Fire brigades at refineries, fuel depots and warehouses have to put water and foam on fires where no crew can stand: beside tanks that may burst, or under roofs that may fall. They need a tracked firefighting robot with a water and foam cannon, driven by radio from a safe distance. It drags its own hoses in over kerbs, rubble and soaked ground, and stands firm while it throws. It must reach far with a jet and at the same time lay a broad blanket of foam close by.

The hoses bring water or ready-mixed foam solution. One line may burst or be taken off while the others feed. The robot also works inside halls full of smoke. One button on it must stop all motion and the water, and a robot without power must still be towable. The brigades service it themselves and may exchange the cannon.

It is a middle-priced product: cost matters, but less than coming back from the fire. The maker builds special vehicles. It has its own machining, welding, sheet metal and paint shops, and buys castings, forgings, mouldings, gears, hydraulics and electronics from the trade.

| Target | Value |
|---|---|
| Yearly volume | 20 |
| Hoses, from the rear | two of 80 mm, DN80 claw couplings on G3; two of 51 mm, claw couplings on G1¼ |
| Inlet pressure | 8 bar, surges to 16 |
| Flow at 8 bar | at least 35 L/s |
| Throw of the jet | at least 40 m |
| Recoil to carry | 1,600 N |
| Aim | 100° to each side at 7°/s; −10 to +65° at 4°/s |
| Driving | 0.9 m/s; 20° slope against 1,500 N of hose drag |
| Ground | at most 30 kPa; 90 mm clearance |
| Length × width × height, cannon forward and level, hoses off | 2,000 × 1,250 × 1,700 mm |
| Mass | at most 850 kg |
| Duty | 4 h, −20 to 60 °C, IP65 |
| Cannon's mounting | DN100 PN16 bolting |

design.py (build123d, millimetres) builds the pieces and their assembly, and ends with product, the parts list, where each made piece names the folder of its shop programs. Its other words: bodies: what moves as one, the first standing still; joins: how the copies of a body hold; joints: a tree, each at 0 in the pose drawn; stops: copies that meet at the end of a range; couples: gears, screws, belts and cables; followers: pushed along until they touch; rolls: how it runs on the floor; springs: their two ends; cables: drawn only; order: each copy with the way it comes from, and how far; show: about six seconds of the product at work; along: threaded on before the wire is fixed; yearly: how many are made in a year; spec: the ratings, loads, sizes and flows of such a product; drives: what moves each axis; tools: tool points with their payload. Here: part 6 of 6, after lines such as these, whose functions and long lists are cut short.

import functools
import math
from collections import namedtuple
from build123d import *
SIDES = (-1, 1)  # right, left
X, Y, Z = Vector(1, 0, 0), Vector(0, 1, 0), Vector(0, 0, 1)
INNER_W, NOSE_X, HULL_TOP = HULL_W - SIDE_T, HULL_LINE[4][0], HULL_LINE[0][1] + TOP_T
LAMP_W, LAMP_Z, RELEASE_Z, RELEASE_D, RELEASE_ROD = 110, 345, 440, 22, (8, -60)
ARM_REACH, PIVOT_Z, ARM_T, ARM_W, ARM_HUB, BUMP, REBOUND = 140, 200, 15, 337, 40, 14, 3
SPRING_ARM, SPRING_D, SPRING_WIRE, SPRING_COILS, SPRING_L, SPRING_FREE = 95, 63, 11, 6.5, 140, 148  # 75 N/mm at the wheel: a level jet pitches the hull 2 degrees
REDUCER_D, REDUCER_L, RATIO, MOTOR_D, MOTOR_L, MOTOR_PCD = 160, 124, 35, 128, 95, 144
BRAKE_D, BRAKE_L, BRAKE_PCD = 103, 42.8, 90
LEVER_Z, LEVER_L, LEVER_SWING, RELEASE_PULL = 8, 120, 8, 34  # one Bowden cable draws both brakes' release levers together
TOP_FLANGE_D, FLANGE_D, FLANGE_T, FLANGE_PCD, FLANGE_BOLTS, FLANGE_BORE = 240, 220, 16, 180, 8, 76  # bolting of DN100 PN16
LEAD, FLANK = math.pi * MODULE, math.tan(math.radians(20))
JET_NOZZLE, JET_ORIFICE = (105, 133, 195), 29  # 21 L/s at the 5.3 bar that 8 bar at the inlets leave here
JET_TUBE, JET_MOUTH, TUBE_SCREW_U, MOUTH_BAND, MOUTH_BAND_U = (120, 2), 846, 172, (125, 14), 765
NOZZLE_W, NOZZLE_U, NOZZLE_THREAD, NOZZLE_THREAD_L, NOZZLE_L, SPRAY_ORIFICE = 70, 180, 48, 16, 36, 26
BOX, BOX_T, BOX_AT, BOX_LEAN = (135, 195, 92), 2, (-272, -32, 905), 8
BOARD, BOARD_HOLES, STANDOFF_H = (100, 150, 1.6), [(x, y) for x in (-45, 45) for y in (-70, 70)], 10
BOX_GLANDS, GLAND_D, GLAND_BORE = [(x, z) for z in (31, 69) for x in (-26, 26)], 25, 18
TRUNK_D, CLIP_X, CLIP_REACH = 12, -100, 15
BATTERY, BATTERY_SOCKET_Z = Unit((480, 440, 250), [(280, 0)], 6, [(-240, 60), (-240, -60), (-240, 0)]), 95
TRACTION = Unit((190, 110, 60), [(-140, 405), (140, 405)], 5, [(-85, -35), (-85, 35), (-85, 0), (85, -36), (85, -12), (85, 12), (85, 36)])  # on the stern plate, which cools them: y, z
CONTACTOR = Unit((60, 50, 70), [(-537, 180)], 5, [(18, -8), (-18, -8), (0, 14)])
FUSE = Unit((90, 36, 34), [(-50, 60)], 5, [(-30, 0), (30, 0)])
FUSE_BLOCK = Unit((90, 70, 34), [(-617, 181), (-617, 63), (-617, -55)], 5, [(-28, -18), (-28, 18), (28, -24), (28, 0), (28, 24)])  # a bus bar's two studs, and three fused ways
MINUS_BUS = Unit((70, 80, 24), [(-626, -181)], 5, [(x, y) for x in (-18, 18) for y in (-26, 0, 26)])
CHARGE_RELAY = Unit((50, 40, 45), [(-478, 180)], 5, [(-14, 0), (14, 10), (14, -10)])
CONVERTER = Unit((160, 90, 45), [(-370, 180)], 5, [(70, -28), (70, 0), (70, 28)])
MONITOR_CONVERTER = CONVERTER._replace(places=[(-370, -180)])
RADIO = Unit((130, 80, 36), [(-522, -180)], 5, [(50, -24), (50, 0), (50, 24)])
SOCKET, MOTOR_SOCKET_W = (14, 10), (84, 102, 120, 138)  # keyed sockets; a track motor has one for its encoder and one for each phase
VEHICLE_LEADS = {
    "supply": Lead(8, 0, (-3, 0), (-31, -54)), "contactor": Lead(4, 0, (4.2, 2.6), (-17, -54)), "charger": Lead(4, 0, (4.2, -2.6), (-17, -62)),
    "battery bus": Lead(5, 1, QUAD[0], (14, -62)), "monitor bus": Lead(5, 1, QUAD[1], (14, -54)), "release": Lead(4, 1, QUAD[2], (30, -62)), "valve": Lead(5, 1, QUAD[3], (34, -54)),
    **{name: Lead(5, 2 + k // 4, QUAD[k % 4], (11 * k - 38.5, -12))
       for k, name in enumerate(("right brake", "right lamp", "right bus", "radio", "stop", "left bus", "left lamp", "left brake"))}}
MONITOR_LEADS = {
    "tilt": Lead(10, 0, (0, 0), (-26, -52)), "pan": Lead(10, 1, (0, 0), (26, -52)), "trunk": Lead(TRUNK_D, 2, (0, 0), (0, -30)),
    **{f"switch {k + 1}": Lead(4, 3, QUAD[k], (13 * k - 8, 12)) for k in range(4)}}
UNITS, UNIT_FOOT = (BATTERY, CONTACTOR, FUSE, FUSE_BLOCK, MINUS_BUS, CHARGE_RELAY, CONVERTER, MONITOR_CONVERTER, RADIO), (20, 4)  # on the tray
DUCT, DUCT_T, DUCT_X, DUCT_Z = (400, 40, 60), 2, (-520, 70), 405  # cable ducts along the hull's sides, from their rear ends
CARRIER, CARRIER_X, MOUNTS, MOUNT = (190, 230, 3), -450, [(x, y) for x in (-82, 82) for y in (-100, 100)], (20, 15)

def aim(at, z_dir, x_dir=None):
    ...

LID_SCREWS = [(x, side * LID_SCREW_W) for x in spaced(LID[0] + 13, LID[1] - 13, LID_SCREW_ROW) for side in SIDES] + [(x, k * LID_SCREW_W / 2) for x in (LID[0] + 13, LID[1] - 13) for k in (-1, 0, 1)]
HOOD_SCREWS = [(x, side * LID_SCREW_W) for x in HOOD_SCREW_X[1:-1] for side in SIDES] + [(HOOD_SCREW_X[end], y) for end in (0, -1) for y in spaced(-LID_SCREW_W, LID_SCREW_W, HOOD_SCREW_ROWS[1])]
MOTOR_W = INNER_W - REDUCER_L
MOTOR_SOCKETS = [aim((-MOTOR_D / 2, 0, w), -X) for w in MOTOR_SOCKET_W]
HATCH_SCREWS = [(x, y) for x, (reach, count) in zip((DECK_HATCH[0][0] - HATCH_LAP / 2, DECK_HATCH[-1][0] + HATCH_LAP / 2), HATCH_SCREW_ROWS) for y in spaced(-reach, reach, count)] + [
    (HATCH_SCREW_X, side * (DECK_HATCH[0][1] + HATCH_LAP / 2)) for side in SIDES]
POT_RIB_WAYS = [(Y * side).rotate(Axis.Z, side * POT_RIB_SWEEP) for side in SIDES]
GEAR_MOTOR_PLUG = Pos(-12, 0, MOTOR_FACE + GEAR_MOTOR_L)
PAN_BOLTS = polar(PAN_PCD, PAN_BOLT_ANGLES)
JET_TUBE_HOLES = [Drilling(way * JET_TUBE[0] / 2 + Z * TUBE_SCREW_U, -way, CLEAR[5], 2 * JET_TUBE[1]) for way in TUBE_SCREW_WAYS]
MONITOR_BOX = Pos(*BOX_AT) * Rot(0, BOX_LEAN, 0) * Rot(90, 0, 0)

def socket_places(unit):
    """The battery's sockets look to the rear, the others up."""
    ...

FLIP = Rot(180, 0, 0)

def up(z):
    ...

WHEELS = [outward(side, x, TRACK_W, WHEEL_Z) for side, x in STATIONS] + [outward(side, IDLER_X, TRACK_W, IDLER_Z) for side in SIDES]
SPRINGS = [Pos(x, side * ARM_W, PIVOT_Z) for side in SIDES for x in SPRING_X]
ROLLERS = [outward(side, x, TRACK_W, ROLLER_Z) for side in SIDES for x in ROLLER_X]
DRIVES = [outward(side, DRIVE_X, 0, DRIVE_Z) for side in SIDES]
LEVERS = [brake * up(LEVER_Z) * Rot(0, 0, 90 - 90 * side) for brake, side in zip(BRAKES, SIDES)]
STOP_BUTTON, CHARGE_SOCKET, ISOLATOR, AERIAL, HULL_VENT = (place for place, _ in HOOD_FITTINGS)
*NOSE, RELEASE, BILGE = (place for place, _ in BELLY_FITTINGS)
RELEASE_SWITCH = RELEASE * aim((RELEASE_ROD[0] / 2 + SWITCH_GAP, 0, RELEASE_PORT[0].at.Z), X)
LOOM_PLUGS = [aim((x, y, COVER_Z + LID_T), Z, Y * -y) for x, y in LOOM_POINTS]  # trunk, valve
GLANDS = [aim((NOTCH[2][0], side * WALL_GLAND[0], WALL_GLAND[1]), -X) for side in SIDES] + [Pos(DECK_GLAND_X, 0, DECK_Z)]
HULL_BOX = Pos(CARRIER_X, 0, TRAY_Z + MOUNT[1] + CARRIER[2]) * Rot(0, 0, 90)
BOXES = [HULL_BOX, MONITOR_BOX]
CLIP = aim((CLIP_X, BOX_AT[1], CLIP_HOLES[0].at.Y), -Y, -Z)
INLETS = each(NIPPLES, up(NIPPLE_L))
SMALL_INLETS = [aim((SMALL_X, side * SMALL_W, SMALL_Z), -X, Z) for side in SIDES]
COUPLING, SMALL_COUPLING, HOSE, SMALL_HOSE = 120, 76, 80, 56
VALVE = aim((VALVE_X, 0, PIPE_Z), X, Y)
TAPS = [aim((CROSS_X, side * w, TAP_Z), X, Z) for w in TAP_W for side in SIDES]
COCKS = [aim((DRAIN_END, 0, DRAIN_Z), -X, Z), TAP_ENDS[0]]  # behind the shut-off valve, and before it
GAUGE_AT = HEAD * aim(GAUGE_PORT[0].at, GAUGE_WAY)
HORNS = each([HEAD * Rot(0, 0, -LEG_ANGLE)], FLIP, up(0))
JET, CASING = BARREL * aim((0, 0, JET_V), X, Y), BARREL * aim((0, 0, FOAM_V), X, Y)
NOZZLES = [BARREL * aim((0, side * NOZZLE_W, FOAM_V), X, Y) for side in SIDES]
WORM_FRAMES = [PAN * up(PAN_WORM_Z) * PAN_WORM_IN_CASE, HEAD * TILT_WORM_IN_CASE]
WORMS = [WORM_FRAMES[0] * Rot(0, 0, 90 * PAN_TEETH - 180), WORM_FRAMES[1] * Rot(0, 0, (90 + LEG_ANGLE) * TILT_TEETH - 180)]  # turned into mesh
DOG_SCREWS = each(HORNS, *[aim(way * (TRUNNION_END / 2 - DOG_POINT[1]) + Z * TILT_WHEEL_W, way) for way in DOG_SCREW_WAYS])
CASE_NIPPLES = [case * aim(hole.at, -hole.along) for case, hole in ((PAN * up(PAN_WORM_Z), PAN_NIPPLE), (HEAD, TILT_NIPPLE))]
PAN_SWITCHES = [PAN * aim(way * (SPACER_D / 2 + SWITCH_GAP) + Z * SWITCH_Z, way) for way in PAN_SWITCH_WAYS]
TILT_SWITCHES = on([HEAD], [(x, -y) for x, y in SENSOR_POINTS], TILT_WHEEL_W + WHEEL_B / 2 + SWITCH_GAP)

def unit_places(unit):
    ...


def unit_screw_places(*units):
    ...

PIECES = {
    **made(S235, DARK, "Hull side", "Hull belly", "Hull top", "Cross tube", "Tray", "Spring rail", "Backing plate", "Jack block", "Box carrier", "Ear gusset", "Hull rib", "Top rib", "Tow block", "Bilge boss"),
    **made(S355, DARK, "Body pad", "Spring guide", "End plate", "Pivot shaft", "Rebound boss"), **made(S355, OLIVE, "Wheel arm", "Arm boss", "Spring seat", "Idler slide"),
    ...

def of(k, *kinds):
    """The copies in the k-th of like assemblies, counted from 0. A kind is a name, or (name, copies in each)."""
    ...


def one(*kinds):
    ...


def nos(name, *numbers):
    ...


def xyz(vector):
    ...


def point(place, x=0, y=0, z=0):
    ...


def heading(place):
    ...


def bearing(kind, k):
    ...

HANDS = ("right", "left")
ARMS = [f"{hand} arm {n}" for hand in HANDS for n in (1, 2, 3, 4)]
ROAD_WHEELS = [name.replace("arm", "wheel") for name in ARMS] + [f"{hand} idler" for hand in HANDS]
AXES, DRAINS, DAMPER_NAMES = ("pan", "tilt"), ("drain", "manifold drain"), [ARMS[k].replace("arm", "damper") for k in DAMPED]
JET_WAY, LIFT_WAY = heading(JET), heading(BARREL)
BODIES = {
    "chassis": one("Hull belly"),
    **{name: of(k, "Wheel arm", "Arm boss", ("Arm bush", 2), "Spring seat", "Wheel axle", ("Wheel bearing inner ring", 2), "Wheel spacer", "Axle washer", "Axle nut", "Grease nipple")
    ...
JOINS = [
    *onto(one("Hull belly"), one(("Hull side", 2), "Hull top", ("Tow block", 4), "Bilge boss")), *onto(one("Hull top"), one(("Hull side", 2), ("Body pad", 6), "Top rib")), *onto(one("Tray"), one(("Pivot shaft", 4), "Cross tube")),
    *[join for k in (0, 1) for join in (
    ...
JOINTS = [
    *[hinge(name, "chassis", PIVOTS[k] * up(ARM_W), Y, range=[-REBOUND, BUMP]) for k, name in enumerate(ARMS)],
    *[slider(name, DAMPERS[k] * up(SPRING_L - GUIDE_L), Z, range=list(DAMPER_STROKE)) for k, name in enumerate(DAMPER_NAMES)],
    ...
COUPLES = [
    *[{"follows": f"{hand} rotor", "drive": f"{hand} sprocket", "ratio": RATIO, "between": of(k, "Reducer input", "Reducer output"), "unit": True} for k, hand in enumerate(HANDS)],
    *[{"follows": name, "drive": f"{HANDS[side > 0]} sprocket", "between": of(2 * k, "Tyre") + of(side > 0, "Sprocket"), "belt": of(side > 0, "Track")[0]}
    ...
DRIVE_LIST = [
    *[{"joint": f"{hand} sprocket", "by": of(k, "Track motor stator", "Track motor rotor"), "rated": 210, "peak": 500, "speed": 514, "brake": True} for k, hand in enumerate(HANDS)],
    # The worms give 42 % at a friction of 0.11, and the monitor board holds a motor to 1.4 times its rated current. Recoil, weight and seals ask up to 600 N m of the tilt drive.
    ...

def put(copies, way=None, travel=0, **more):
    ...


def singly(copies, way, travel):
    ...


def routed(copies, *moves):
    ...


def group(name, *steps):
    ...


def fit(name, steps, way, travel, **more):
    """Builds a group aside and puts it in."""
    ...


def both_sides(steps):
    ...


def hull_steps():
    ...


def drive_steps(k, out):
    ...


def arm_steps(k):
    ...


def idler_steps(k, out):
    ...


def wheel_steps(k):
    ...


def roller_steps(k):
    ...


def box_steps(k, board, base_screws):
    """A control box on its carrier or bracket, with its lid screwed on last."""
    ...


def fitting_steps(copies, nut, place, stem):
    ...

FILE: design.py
def electrics_steps():
    board = fit("vehicle board", [put(one("Vehicle board")), put(one("Valve relay", "Tilt sensor"), Z, 10)], heading(HULL_BOX), 90)
    hood = [put(one("Hood frame")), put(one("Hood"), Z, 10), *both_sides(lambda k, out: [put(of(k, "Hood cheek"), out, 10)]),
            *fitting_steps(one("Emergency stop body", "Emergency stop button"), one("Emergency stop nut"), STOP_BUTTON, 40), *fitting_steps(one("Charging socket"), one("Socket nut"), CHARGE_SOCKET, 24),
            *fitting_steps(one("Isolator body", "Isolator key"), one("Isolator nut"), ISOLATOR, 45), *fitting_steps(one("Aerial"), one("Aerial nut"), AERIAL, 14),
            *fitting_steps(one("Hull vent"), one("Hull vent nut"), HULL_VENT, 12)]
    lid = [put(one("Hull lid")), *fitting_steps(one(("Loom socket", 2)), nos("Gland nut", 12, 13), LOOM_PLUGS[0], 14)]
    screws = one(("Tray screw", len(unit_screw_places(*UNITS[1:]) + MOUNTS)))
    return [
        *both_sides(lambda k, out: [routed(of(2 * k, "Cable duct"), -out * 60, X * 400, Z * 150), routed(of(2 * k + 1, "Cable duct"), -out * 60, Z * 150)]),
        routed(one(("Traction controller", 2)), X * 40, Z * 200), routed(one(("Controller screw", 8)), X * 90, Z * 200),
        put(one("Battery", "Main contactor", "Main fuse", ("Fuse block", 3), "Minus bus bar", "Charge relay", "Converter", "Monitor converter", "Radio"), Z, 300),
        put(one(("Battery screw", 4), ("Rubber mount", 4)) + screws[:-4], Z, 300),
        *fit("vehicle box", [put(one("Box carrier")), *box_steps(0, board, of(2, ("Box screw", 4)))], Z, 280), put(screws[-4:], Z, 280),
        put(one("Lid gasket", "Hood gasket"), Z, 10),
        *fit("lid", lid, Z, 20), *fit("hood", hood, Z, 30),
        put(one(("Cover screw", len(LID_SCREWS + HOOD_SCREWS))), Z, 15)]


def manifold_steps():
    """The header and the four inlet pipes are each welded, and tested at 24 bar, before they go into the finished body. The check valves join them, with locking sealant on their threads."""
    header = [put(one("Manifold tee")), put(one("Valve flange"), -X, 10),
              *both_sides(lambda k, out: [put(one(f"{HANDS[k].title()} cross pipe"), out, 10), put(of(k, "Manifold elbow"), out, 10), put(of(2 * k + 1, "Pipe nipple") + of(k, "Small stub"), -X, 30)]),
              put(one(("Manifold nipple", len(TAPS))), X, 40)]

    def inlets(k, out):
        large = [put(of(k, "Side pipe")), put(of(k, "Inlet nipple"), -X, 30), put(of(2 * k, "Pipe nipple"), X, 10)]
        small = [put(of(k, "Small pipe")), put(of(2 * k, "Small nipple"), -X, 10), put(of(2 * k + 1, "Small nipple"), X, 10)]
        return [routed(of(k, "Small check valve"), -X * 25, -out * 80, X * 35, Z * 170), routed(of(k, "Check valve"), -X * 30, out * 200), routed(of(k, "U-bolt"), Z * 20, out * 200),
                *fit(f"{HANDS[k]} inlet pipe", large, -X, 920), *fit(f"{HANDS[k]} small inlet pipe", small, -X, 1000)]

    return [group("header", *header), routed(["@header"], -X * 46, Z * 170), *both_sides(inlets),
            *fit("valve", [put(one("Shut-off valve body", "Shut-off valve disc")), put(one("Valve gasket"), X, 10), put(of(1, "Valve gasket"), -X, 10)], Z, 180),
            put(one(("Valve bolt", 4)), X, 215), put(of(1, ("Hole plug", 4)), X, 10), put(one(("U-bolt nut", 4)), -Z, 20),
            *[put(of(k, "Drain cock body", "Drain cock plug"), heading(place), 20) for k, place in enumerate(COCKS)], put(one("Relief valve", ("Cooling nozzle", 2)), X, 20)]


def body_steps():
    """The pedestal is welded, faced and tested by itself; only its foot and its top flange are welded to the body."""
    pedestal = [put(one("Pedestal foot")), *singly(one("Pedestal pot", "Top flange"), Z, 10), put(one("Pot stub"), X, 30), put(one("Pot flange"), X, 10), put(one("Drain pipe"), -X, 20)]
    return [
        put(one("Body floor")), put(one(("Body foot", 6)), -Z, 10), *fit("pedestal", pedestal, Z, 20), *[routed(of(k, "Pedestal rib"), way * 50, Z * 170) for k, way in enumerate(POT_RIB_WAYS)],
        put(one(("Pipe cradle", 4)), Z, 10), routed(one("Rear wall"), -X * 40, Z * 170),
        *singly(one("Right wall", "Left wall", "Front wall"), Z, 170), put(one(("Panel post", 2), ("Pipe stay", 2)), Z, 170), put(one(("Inlet collar", 2)), -X, 10),
        *both_sides(lambda k, out: [put(of(k, ("Clinch nut", 4)), -out, 10)]), put(one(("Eye gusset", 4), ("Foot gusset", 2)), Z, 170),
        *fit("deck", [put(one("Deck")), put(one(("Eye boss", 4), ("Hatch nut", len(HATCH_SCREWS))), -Z, 10)], Z, 30),
        put(nos("Cable gland", 9, 10), -X, 15), put(nos("Cable gland", 11), Z, 15), *both_sides(lambda k, out: [routed(nos("Gland nut", 9 + k), X * 30, out * 80, X * 270, -Z * 150)]),
        routed(nos("Gland nut", 11), -Z * 90, -Y * 150, X * 260, -Z * 150), *manifold_steps(),
        put(one("Deck hatch"), Z, 10), put(one(("Hatch screw", len(HATCH_SCREWS))), Z, 15), put(one(("Lifting eye", 4)), Z, 30)]


def worm_steps(k):
    motor, at = heading(WORM_FRAMES[k]), xyz(WORM_FRAMES[k].position)
    cover = [put(of(k, "Worm cover")), put(of(k, "Worm seal"), -motor, 10)]
    return [
        put(of(k, "Worm"), motor, 170, lead=round(LEAD, 4), at=at), put(bearing("Worm", 2 * k), motor, 32), put(bearing("Worm", 2 * k + 1), -motor, 56),
        put(of(k, "Motor adapter"), motor, 18), put(of(k, ("Adapter screw", 4)), motor, 22), *fit(f"{AXES[k]} worm cover", cover, -motor, 42), put(of(k, ("Worm cover screw", 4)), -motor, 22),
        put(of(k, "Hand knob"), -motor, 20), put(of(k, "Knob pin"), Plane(WORMS[k]).x_dir, 28),
        put(one(f"{AXES[k].title()} motor", f"{AXES[k].title()} motor shaft"), motor, 16), put(of(k, ("Gear motor screw", 4)), motor, 22)]


def horn_steps():
    legs = Plane(HORNS[1]).x_dir
    return [
        put(one("Horn bridge")), *both_sides(lambda k, out: [put(of(2 * k + 1, "Horn elbow"), out, 10), put(of(k, "Horn leg"), -legs, 10), put(of(2 * k, "Horn elbow"), -legs, 10), put(of(k, "Horn flange"), -out, 10)]),
        put(one("Outlet pipe"), JET_WAY, 30), put(one("Jet body"), JET_WAY, 10), *singly(one("Branch pipe", "Branch socket", "Branch elbow"), LIFT_WAY, 20),
        put(one("Nozzle header"), JET_WAY, 10), *both_sides(lambda k, out: [put(of(k, "Header cap"), out, 10)]), put(one(("Nozzle pipe", 2)), JET_WAY, 10), put(one(("Casing stay", 2)), LIFT_WAY, 10)]


def barrel_steps():
    tube = [put(one("Jet tube")), put(one(("Saddle", 2)), LIFT_WAY, 20), put(one("Mouth band"), JET_WAY, 90),
            *fit("breaker", [put(one("Breaker spider")), put(one("Jet breaker"), -JET_WAY, 15)], -JET_WAY, 120)]
    casing = [put(one("Foam casing")), put(one(("Screen tab", 6)), JET_WAY, 70), put(of(0, "Casing band"), -JET_WAY, 45), put(of(1, "Casing band"), JET_WAY, 55),
              put(of(0, ("Casing nut", 2)), LIFT_WAY, 10), put(of(1, ("Casing nut", 2)), LIFT_WAY, 10), put(one("Edge trim"), -JET_WAY, 15)]
    screens = [[put(of(k, name), JET_WAY, 60) for name in ("Foam mesh", "Foam screen")] for k in (0, 1)]
    return [
        put(one("Jet nozzle"), JET_WAY, 90), put(one(("Swirl insert", 2)), JET_WAY, 30), put(one(("Spray nozzle", 2)), JET_WAY, 20), *fit("jet tube", tube, JET_WAY, 45),
        *[put(of(k, "Barrel screw A2 with thread lock"), heading(JET * aim(hole.at, -hole.along)), 10) for k, hole in enumerate(JET_TUBE_HOLES)],
        group("foam casing", *casing), routed(["@foam casing"], LIFT_WAY * 5, JET_WAY * 620),
        put(one(("Saddle screw A2 with thread lock", 4)), -LIFT_WAY, 20), put(nos("Barrel screw A2 with thread lock", 5, 6), LIFT_WAY, 10),
        *screens[0], put(one(("Screen spacer", 6)), JET_WAY, 60), *screens[1], put(one(("Screen screw", 6)), JET_WAY, 65), put(of(1, "Edge trim"), JET_WAY, 15)]


def pan_steps():
    riser = [put(one("Riser foot")), put(one("Riser"), Z, 10), put(one("Tilt head"), Z, 20), put(one("Box bracket"), -X, 20), put(one("Bracket rib"), -X, 20)]
    return [
        put(one("Pan post")), put(one("Base flange"), -Z, 20), put(one("Pan stop"), X, 20),
        *fit("pan sleeve", [put(one("Pan sleeve")), put(bearing("Swivel", 0), Z, 50), put(one("Sleeve seal"), -Z, 25)], Z, 165), put(one("Pan spacer"), Z, 130), put(one("Pan key"), X, 15),
        put(one("Pan worm wheel"), Z, 85), put(one("Pan gear case"), Z, 100), put(bearing("Swivel", 1), Z, 55), put(one("Post nut"), Z, 40), put(one("Post seal"), Z, 20),
        put(one("Guide ring"), Z, 10), *fit("riser", riser, Z, 55), put(one(("Pan bolt", len(PAN_BOLTS))), -Z, 185)]


def tilt_steps():
    """The trunnion goes in with its left bearing on it, so that its O-rings pass only the head's lead-ins."""
    legs = Plane(HORNS[1]).x_dir
    collar_screws = [put(of(k, "Collar screw"), heading(place), 25) for k, place in enumerate(DOG_SCREWS)]
    trunnion = [put(one("Trunnion")), *both_sides(lambda k, out: [put(of(k, "Trunnion seal"), out, 65), put(of(k, "Trunnion end seal"), out, 10)]), put(bearing("Swivel", 3), Y, 55),
                put(one("Drive collar"), Y, 40), *collar_screws[4:], put(of(0, "Tilt key"), legs, 10), put(of(1, "Tilt key"), -legs, 10), put(one("Tilt worm wheel"), Y, 55)]
    lid = [put(one("Gear lid")), put(one("Collar seal", "Gear lid seal"), -Y, 12)]
    return [
        put(one(("Case dowel", 2)), Y, 15), put(one("Tilt gear case"), Y, 60), put(one(("Tilt case screw", 6)), Y, 65), *fit("trunnion", trunnion, Y, 215),
        put(bearing("Swivel", 2), -Y, 55), *fit("stop collar", [put(one("Stop collar")), put(one("Tilt dog"), JET_WAY, 10)], -Y, 45), *collar_screws[:4],
        *fit("gear lid", lid, Y, 20), put(one(("Gear lid screw", 6)), Y, 15), *worm_steps(1), *fit("horns", horn_steps(), legs, 160), put(one(("Horn seal", 2)), JET_WAY, 160),
        *both_sides(lambda k, out: [put(of(k, ("Horn dowel", 2)), out, 36)]), *both_sides(lambda k, out: [put(of(k, ("Horn screw", 4)), out, 26)]),
        *[put(of(k, name), heading(place), 30) for k, place in enumerate(PAN_SWITCHES + TILT_SWITCHES) for name in ("Limit switch", "Switch nut")],
        *[put(of(len(ARMS) + k, "Grease nipple"), heading(place), 10) for k, place in enumerate(CASE_NIPPLES)], *singly(one("Gauge stem", "Pressure gauge"), heading(GAUGE_AT), 15)]


ORDER = [
    *hull_steps(), put(one(("Head lamp", 2), "Driving camera", ("Tow eye", 2)), X, 30), put(of(1, ("Tow eye", 2)), -X, 30), routed(nos("Gland nut", 14, 15, 16), -X * 250, Z * 260),
    put(one("Brake release body", "Brake release handle"), -X, 80), routed(one("Brake release nut"), X * 90, Z * 100),
    *[routed(of(4, name), -Z * 45, X * 40, Z * 180) for name in ("Limit switch", "Switch nut")],
    *both_sides(drive_steps), *both_sides(idler_steps), *[step for k in range(len(ARMS)) for step in arm_steps(k)],
    *[step for k in range(len(WHEELS)) for step in wheel_steps(k)], *[step for k in range(len(ROLLERS)) for step in roller_steps(k)],
    put(one(("Track", 2)), in_place="wound"),  # endless: they are levered on with the idlers forward, which gives 74 of slack
    *electrics_steps(), *fit("body", body_steps(), Z, 200), put(one(("Body washer", 6)), Z, 180), put(one(("Body bolt", 6)), Z, 200), put(one(("Hole plug", 4), ("Loom plug", 2)), Z, 20),
    *both_sides(lambda k, out: [put(of(k, "Side panel"), out, 10), put(of(k, ("Panel screw", 6)), out, 12), put(of(k, "Inlet coupling", "Hose coupling"), heading(INLETS[k]), 30),
                                put(of(k, "Small inlet coupling", "Small hose coupling"), -X, 30)]),
    put(one("Flange gasket"), Z, 25), *fit("monitor", pan_steps(), Z, 30),
    put(of(1, ("Flange bolt", FLANGE_BOLTS // 2)), Z, 40),
    routed(of(0, ("Flange bolt", FLANGE_BOLTS // 2)), Z * 40, Y * 150),  # without its worm the turret turns freely: it is turned round, and these go straight in too
    *worm_steps(0), *tilt_steps(), *box_steps(1, [put(one("Monitor board"), heading(MONITOR_BOX), 90)], one(("Bracket screw", 4))), put(one("Trunk clip"), -Y, 10), put(one("Clip screw"), -Y, 20), *barrel_steps(),
]


# Electrics
# 51.2 V rail, 200 A: battery -> main fuse at its socket -> fuse block 1 -> isolator -> fuse block 2 -> contactor -> fuse block 3. All returns meet on the minus bus bar; each cable has a stud of its own.
# Fuse block 1 feeds the charge relay (50 A), so the robot is charged with its key off. The socket's pins are dead until the charger's pilot closes the relay.
# Fuse block 2 feeds the converter (15 A). Fuse block 3 feeds the monitor converter (20 A) and the two traction controllers (100 A each; they draw 60 A, and 150 A for seconds).
# From each controller, three phase leads of 16 mm2 and an encoder cable run through the ducts to its track motor.
# 24 V rail, 20 A: converter -> vehicle board, which has a fuse for each lead; its 3.3 V stay on the board. Its low-side switches work the contactor (0.2 A), two brakes (1 A each) and two lamps (0.4 A each);
# its bridge works the shut-off valve (1.3 A), whose position it reads. The radio (0.5 A), which feeds camera and aerial, the traction controllers and the battery are on its CAN bus.
# The battery reports its temperature: the driver is warned at 45 C, and from 50 C the two tracks together draw at most 60 A from it, while the motors' own current is not cut.
# The contactor cannot close while the charger's plug is in or the brake release is pulled: the socket's contact feeds the release's switch, and that holds a second transistor in the coil's return.
# Monitor rail, 24 V 25 A: monitor converter -> trunk (3 x 1.5 mm2 a pole, and CAN) -> monitor board. Two PWM stages with reversing relays ramp pan (5 A) and tilt (8.3 A) and hold them to 7 and 11.7 A:
# 20 A at most with both motors' brakes (0.4 A each), the encoders and four limit switches.
# The emergency stop breaks the feed of the contactor and the track brakes: tracks, pan and tilt lose power and all brakes close. The same feed holds the valve relay on the vehicle board:
# as it drops out, it parts the valve from the bridge and drives it shut from the board's 24 V, until the actuator's end switch opens. The processor has no part in this.
# The board's tilt sensor keeps the valve shut beyond 10 degrees of lean; if the robot passes that while it throws, the tracks are held until the valve has closed.
# Leads go through the glands with their crimped pins; the plugs' housings go on afterwards.

def cable(d, finish, *stops):
    """A stop is a point, or a place that is passed along its Z; a body's name holds for the stops after it."""
    body, marks = "chassis", []
    for stop in stops:
        if isinstance(stop, str):
            body = stop
        else:
            marks.append((body, stop.position, heading(stop)) if isinstance(stop, Location) else (body, Vector(stop), None))
    chords = [(b[1] - a[1]).normalized() for a, b in zip(marks, marks[1:])]
    between = [(a + b).normalized() for a, b in zip(chords[:1] + chords, chords + chords[-1:])]
    return {"d": d, "finish": finish, "through": [[body, xyz(at), xyz(way or mean)] for (body, at, way), mean in zip(marks, between)]}


def plug(unit, number, k=0):
    return unit_places(unit)[k] * socket_places(unit)[number] * up(SOCKET[1])


def through(gland, shift=(0, 0)):
    return [gland * Pos(*shift, z) for z in (-12, 24)]

def way_out(k, lead):
    """From a board's plug out through the gland of control box k."""
    x, z = BOX_GLANDS[lead.gland]
    start = aim((*lead.plug, STANDOFF_H + BOARD[2]), Z * (1 if z > BOX[2] / 2 else 0.6) - Y * (0.2 if z > BOX[2] / 2 else 1))
    return [BOXES[k] * place for place in (start, *through(aim((x + lead.shift[0], -BOX[1] / 2, z + lead.shift[1]), -Y)))]


def from_vehicle(name, *stops):
    return cable(VEHICLE_LEADS[name].d, BLACK, *way_out(0, VEHICLE_LEADS[name]), *stops)


def from_monitor(name, *stops):
    return cable(MONITOR_LEADS[name].d, BLACK, "turret", *way_out(1, MONITOR_LEADS[name]), *stops)


def ducted(side, lane, z, ducts=(0, 1)):
    """Forward through the ducts on one side, so far in from the hull's side and above their middle."""
    return [aim((DUCT_X[k] + run, side * (INNER_W - lane), DUCT_Z + z), X) for k in ducts for run in (0, DUCT[0])]


def backward(places):
    return [place * FLIP for place in places[::-1]]


def side_cables(k, side):
    hand, mirrored = HANDS[k], lambda *points: [(x, side * y, z) for x, y, z in points]
    encoder, *phases = (DRIVES[k] * place * up(SOCKET[1]) * FLIP for place in MOTOR_SOCKETS)
    outputs = range(3, 7)[::-side]
    return [
        cable(10, LIVE, plug(FUSE_BLOCK, 3 + k, 2), [(-592, -55, 385), (-598, 25, 345)][k], plug(TRACTION, 0, k) * FLIP),
        cable(10, BLACK, plug(MINUS_BUS, 4 + k), [(-610, -110, 350), (-585, -40, 420)][k], plug(TRACTION, 1, k) * FLIP),
        *[cable(9, "orange rubber", plug(TRACTION, outputs[n + 1], k), *ducted(side, 9, 7 - 13 * n), *mirrored((538 + 8 * n, 240, 402 - 12 * n), (548 + 8 * n, MOTOR_SOCKET_W[n + 1] + 40, 345)), phase)
          for n, phase in enumerate(phases)],
        cable(6, BLACK, plug(TRACTION, outputs[0], k), *ducted(side, 9, 20), *mirrored((534, 235, 415), (540, 120, 350)), encoder),
        from_vehicle(f"{hand} bus", *mirrored((-285, 40, 345), (-350, 60, 385), (-590, 80, 400)), plug(TRACTION, 2, k) * FLIP),
        from_vehicle(f"{hand} brake", *mirrored((-240, 100, 320), (-60, 200, 335)), *ducted(side, 29, -18, [1]), *mirrored((530, 232, 350), (538, 80, 300)),
                     DRIVES[k] * aim((-BRAKE_D / 2, 0, MOTOR_W - MOTOR_L - BRAKE_L / 2), X)),
        from_vehicle(f"{hand} lamp", *mirrored((-245, 90, 335), (-60, 190, 350)), *ducted(side, 29, -6, [1]), *mirrored((560, 235, 425), (660, 150, 440), (735, LAMP_W, 385)), NOSE[k] * up(-14)),
    ]


BLACK, LIVE, CANVAS = "black rubber", "red rubber", "#b9b09a fabric"
TRUNK_WAY = backward(way_out(1, MONITOR_LEADS["trunk"]))
TRUNK_LOOP = [(-95, -25, 738), (-170, -110, 742), (-100, -190, 762), (-28, -118, 803)]  # 560 long between deck and clip; it unwinds as the monitor pans, and 400 are needed at either end
TRUNK_CLIP = [CLIP * aim((CLIP_REACH, y, TRUNK_D / 2 + 2), -Y) for y in (8, -8)]
LOOM_ENDS = [(place * up(-14), place * aim((30, 0, 35), X)) for place in LOOM_PLUGS]  # under the lid, and above it
LEVER_EYES = [aim(point(lever, y=LEVER_L), Y) for lever in LEVERS]
SWITCH_WAYS = [[(-215, -60, 738), (-60, 60, 745), (-5, 118, 755)], [(-215, -110, 738), (-60, -125, 745), (10, -120, 762)],
               *[[(-215, -50, 735), (-40, 125, 742), (130, 140, 755), (185, 145, 860), bend] for bend in ((180, 158, 920), (178, 152, 1025))]]
CABLES = [
    cable(12, LIVE, plug(BATTERY, 0), plug(FUSE, 1) * FLIP),
    cable(12, LIVE, plug(FUSE, 0), (-70, 120, 375), (-65, 220, 400), *backward(ducted(1, 29, -8, [0])), (-590, 225, 350), plug(FUSE_BLOCK, 1) * FLIP),
    cable(12, BLACK, plug(BATTERY, 1), (-35, -110, 355), (-60, -220, 398), *backward(ducted(-1, 29, -8, [0])), (-590, -228, 345), plug(MINUS_BUS, 0) * FLIP),
    cable(12, LIVE, plug(FUSE_BLOCK, 0), (-615, 135, 400), (-510, 30, 505), ISOLATOR * Pos(0, 6, -45)),
    cable(12, LIVE, ISOLATOR * Pos(0, -6, -45) * FLIP, (-505, 5, 490), (-615, 90, 360), plug(FUSE_BLOCK, 1, 1) * FLIP),
    cable(12, LIVE, plug(FUSE_BLOCK, 0, 1), (-600, 110, 345), plug(CONTACTOR, 1) * FLIP),
    cable(12, LIVE, plug(CONTACTOR, 0), (-530, 110, 372), (-575, -10, 368), plug(FUSE_BLOCK, 1, 2) * FLIP),
    cable(8, LIVE, plug(FUSE_BLOCK, 4), (-525, 212, 345), plug(CHARGE_RELAY, 1) * FLIP),
    cable(8, BLACK, plug(MINUS_BUS, 2), (-590, -110, 370), (-490, 90, 395), plug(CHARGE_RELAY, 2) * FLIP),
    cable(16, BLACK, CHARGE_SOCKET * up(-24) * FLIP, (-600, 75, 450), (-510, 165, 390), plug(CHARGE_RELAY, 0) * FLIP),
    cable(6, LIVE, plug(FUSE_BLOCK, 4, 1), (-555, 115, 320), (-360, 135, 325), plug(CONVERTER, 0) * FLIP),
    cable(6, BLACK, plug(MINUS_BUS, 1), (-570, -120, 365), (-440, 20, 372), (-330, 155, 350), plug(CONVERTER, 1) * FLIP),
    cable(6, LIVE, plug(FUSE_BLOCK, 2, 2), (-555, -110, 320), (-360, -135, 325), plug(MONITOR_CONVERTER, 2) * FLIP),
    cable(6, BLACK, plug(MINUS_BUS, 3), (-560, -220, 310), (-360, -215, 325), plug(MONITOR_CONVERTER, 1) * FLIP),
    cable(9, BLACK, plug(MONITOR_CONVERTER, 0), (-240, -212, 400), LOOM_ENDS[0][0]),
    cable(5, BLACK, "release handle", RELEASE * up(RELEASE_ROD[1]) * FLIP, "chassis", RELEASE * up(-80) * FLIP, (-520, -100, 450), (-200, -160, 450), *ducted(-1, 29, 20, [1]), (610, -190, 445),
          (668, -110, 433), "right brake lever", LEVER_EYES[0] * up(-4)),  # the sheath pushes the right lever
    cable(2, "stainless steel", "right brake lever", LEVER_EYES[0] * up(4), "left brake lever", LEVER_EYES[1] * up(-4)),  # and the wire pulls the left one
    *[run for k, side in enumerate(SIDES) for run in side_cables(k, side)],
    from_vehicle("supply", (-265, 30, 290), (-290, 160, 335), plug(CONVERTER, 2) * FLIP),
    from_vehicle("contactor", (-275, 10, 300), (-330, 110, 345), (-490, 195, 355), plug(CONTACTOR, 2) * FLIP),
    from_vehicle("charger", (-270, -20, 320), (-340, 10, 400), (-590, 40, 470), CHARGE_SOCKET * Pos(0, -11, -24)),
    from_vehicle("release", (-268, 20, 320), (-340, 0, 385), (-620, 0, 362), RELEASE_SWITCH * up(40) * FLIP),
    from_vehicle("battery bus", (-200, 10, 285), plug(BATTERY, 2) * FLIP),
    from_vehicle("radio", (-295, -60, 325), (-440, -190, 325), plug(RADIO, 0) * FLIP),
    from_vehicle("stop", (-290, 40, 340), (-340, 100, 400), (-590, 160, 440), STOP_BUTTON * up(-40)),
    cable(5, BLACK, plug(RADIO, 1), (-420, -200, 380), (-100, -190, 430), *ducted(-1, 29, 7, [1]), (600, -170, 435), (705, -120, 410), (735, -30, 370), NOSE[2] * up(-14)),
    cable(5, BLACK, plug(RADIO, 2), (-420, -100, 400), (-445, 150, 520), AERIAL * up(-14)),
    from_vehicle("valve", (-240, 90, 300), (-185, 190, 400), LOOM_ENDS[1][0]),
    from_vehicle("monitor bus", (-250, -20, 290), (-195, -180, 400), LOOM_ENDS[0][0]),
    cable(10, BLACK, LOOM_ENDS[1][1], (-178, 110, 562), *backward(through(GLANDS[1])), (40, 150, 585), VALVE * aim((175, 0, -42), Z)),
    cable(TRUNK_D, BLACK, LOOM_ENDS[0][1], (-178, -115, 560), *backward(through(GLANDS[0])), *through(GLANDS[2]), *TRUNK_LOOP,
          "turret", *TRUNK_CLIP, (-185, -50, 785), (-250, -85, 722), *TRUNK_WAY),
    from_monitor("tilt", (-295, -20, 738), (-335, 50, 790), (-322, 78, 850), WORM_FRAMES[1] * GEAR_MOTOR_PLUG * up(SOCKET[1]) * FLIP),
    from_monitor("pan", (-235, -30, 740), (-130, 65, 760), (0, 145, 775), (200, 130, 800), (400, 135, 825), (468, 130, 822), (476, 98, 806), WORM_FRAMES[0] * GEAR_MOTOR_PLUG * up(SOCKET[1]) * FLIP),
    *[from_monitor(f"switch {k + 1}", *SWITCH_WAYS[k], place * up(40) * FLIP) for k, place in enumerate(PAN_SWITCHES + TILT_SWITCHES)],
    cable(HOSE, CANVAS, INLETS[0] * up(COUPLING), (-1000, -545, 365), (-1035, -730, 200), (-970, -980, 70), aim((-850, -1460, HOSE / 2), (0.25, -1, 0))),
    cable(HOSE, CANVAS, INLETS[1] * up(COUPLING), (-1055, 455, 345), (-1240, 445, 120), aim((-1520, 400, HOSE / 2), (-1, -0.2, 0))),
    cable(SMALL_HOSE, CANVAS, SMALL_INLETS[0] * up(SMALL_COUPLING), (-950, -322, 515), (-1095, -320, 400), (-1590, -305, 155), aim((-1950, -280, SMALL_HOSE / 2), (-1, 0.1, 0))),
    cable(SMALL_HOSE, "#3a3632 fabric", SMALL_INLETS[1] * up(SMALL_COUPLING), (-1035, 325, 540), (-1400, 315, 365), (-1750, 305, 135), aim((-2100, 300, SMALL_HOSE / 2), -X)),
]

RECOIL = {"Jet body-1": 850, "Nozzle header-1": 750}
FLOW = {"of": "water", "bar": 8, "open": {"shut-off": 90}, "shut": {"shut-off": 0}}
product = {
    "name": "Tracked firefighting robot", "yearly": 20, "pieces": PIECES, "bodies": BODIES, "joins": JOINS, "joints": JOINTS, "couples": COUPLES, "drives": DRIVE_LIST,
    "stops": [{"joint": name, "at": at, "between": of(k, *pair)} for k, name in enumerate(ARMS) for at, pair in ((BUMP, ("Spring seat", "Bump stop")), (-REBOUND, ("Wheel arm", "Rebound screw")))],
    "followers": [{"joint": name, "between": of(k, "Damper plunger", "Thrust button"), "toward": -1} for k, name in enumerate(DAMPER_NAMES)],
    "springs": [{"copy": of(k, "Wheel spring")[0], "from": ["chassis", xyz(point(SPRINGS[k], z=SPRING_L))], "to": [name, xyz(SPRINGS[k].position)]} for k, name in enumerate(ARMS)],
    "rolls": {"along": xyz(X), "wheels": [[ROAD_WHEELS[k], *of(2 * k, "Tyre")] for k in (0, len(ARMS) // 2)], "driven_by": ROAD_WHEELS[0]},
    "tools": [{"on": "Jet tube-1", "at": xyz(point(JET, z=JET_MOUTH)), "payload_kg": 5}],  # the water and foam in the barrels
    "cables": CABLES, "order": ORDER,
    "show": [{"move": {"right sprocket": 300, "left sprocket": 300}, "seconds": 2}, {"move": {"pan": 70, "tilt": -30, "shut-off": 90}, "seconds": 1.5},
             {"move": {"pan": -70, "tilt": 30}, "seconds": 2}, {"move": {"pan": 0, "tilt": 0, "shut-off": 0}, "seconds": 1}],
    "spec": {
        "grams": 650000,
        "volts": 51.2, "ip": 65, "run_hours": 4, "use": "vehicle, outdoor, wet", "celsius": [-20, 60],
        "loads": [*[{"on": copy, "newtons": push, "way": xyz(-JET_WAY)} for copy, push in RECOIL.items()], {"in": "Side pipe-1", "bar": 8}],
        "flows": [{**FLOW, "in": xyz(point(INLETS[0], z=-10)), "out": xyz(point(JET, z=JET_NOZZLE[2] - 5)), "bore": 24},
                  {**FLOW, "in": xyz(point(INLETS[1], z=-10)), "out": xyz(point(NOZZLES[1], z=NOZZLE_U + NOZZLE_L - 3)), "bore": 8}],
    },
}
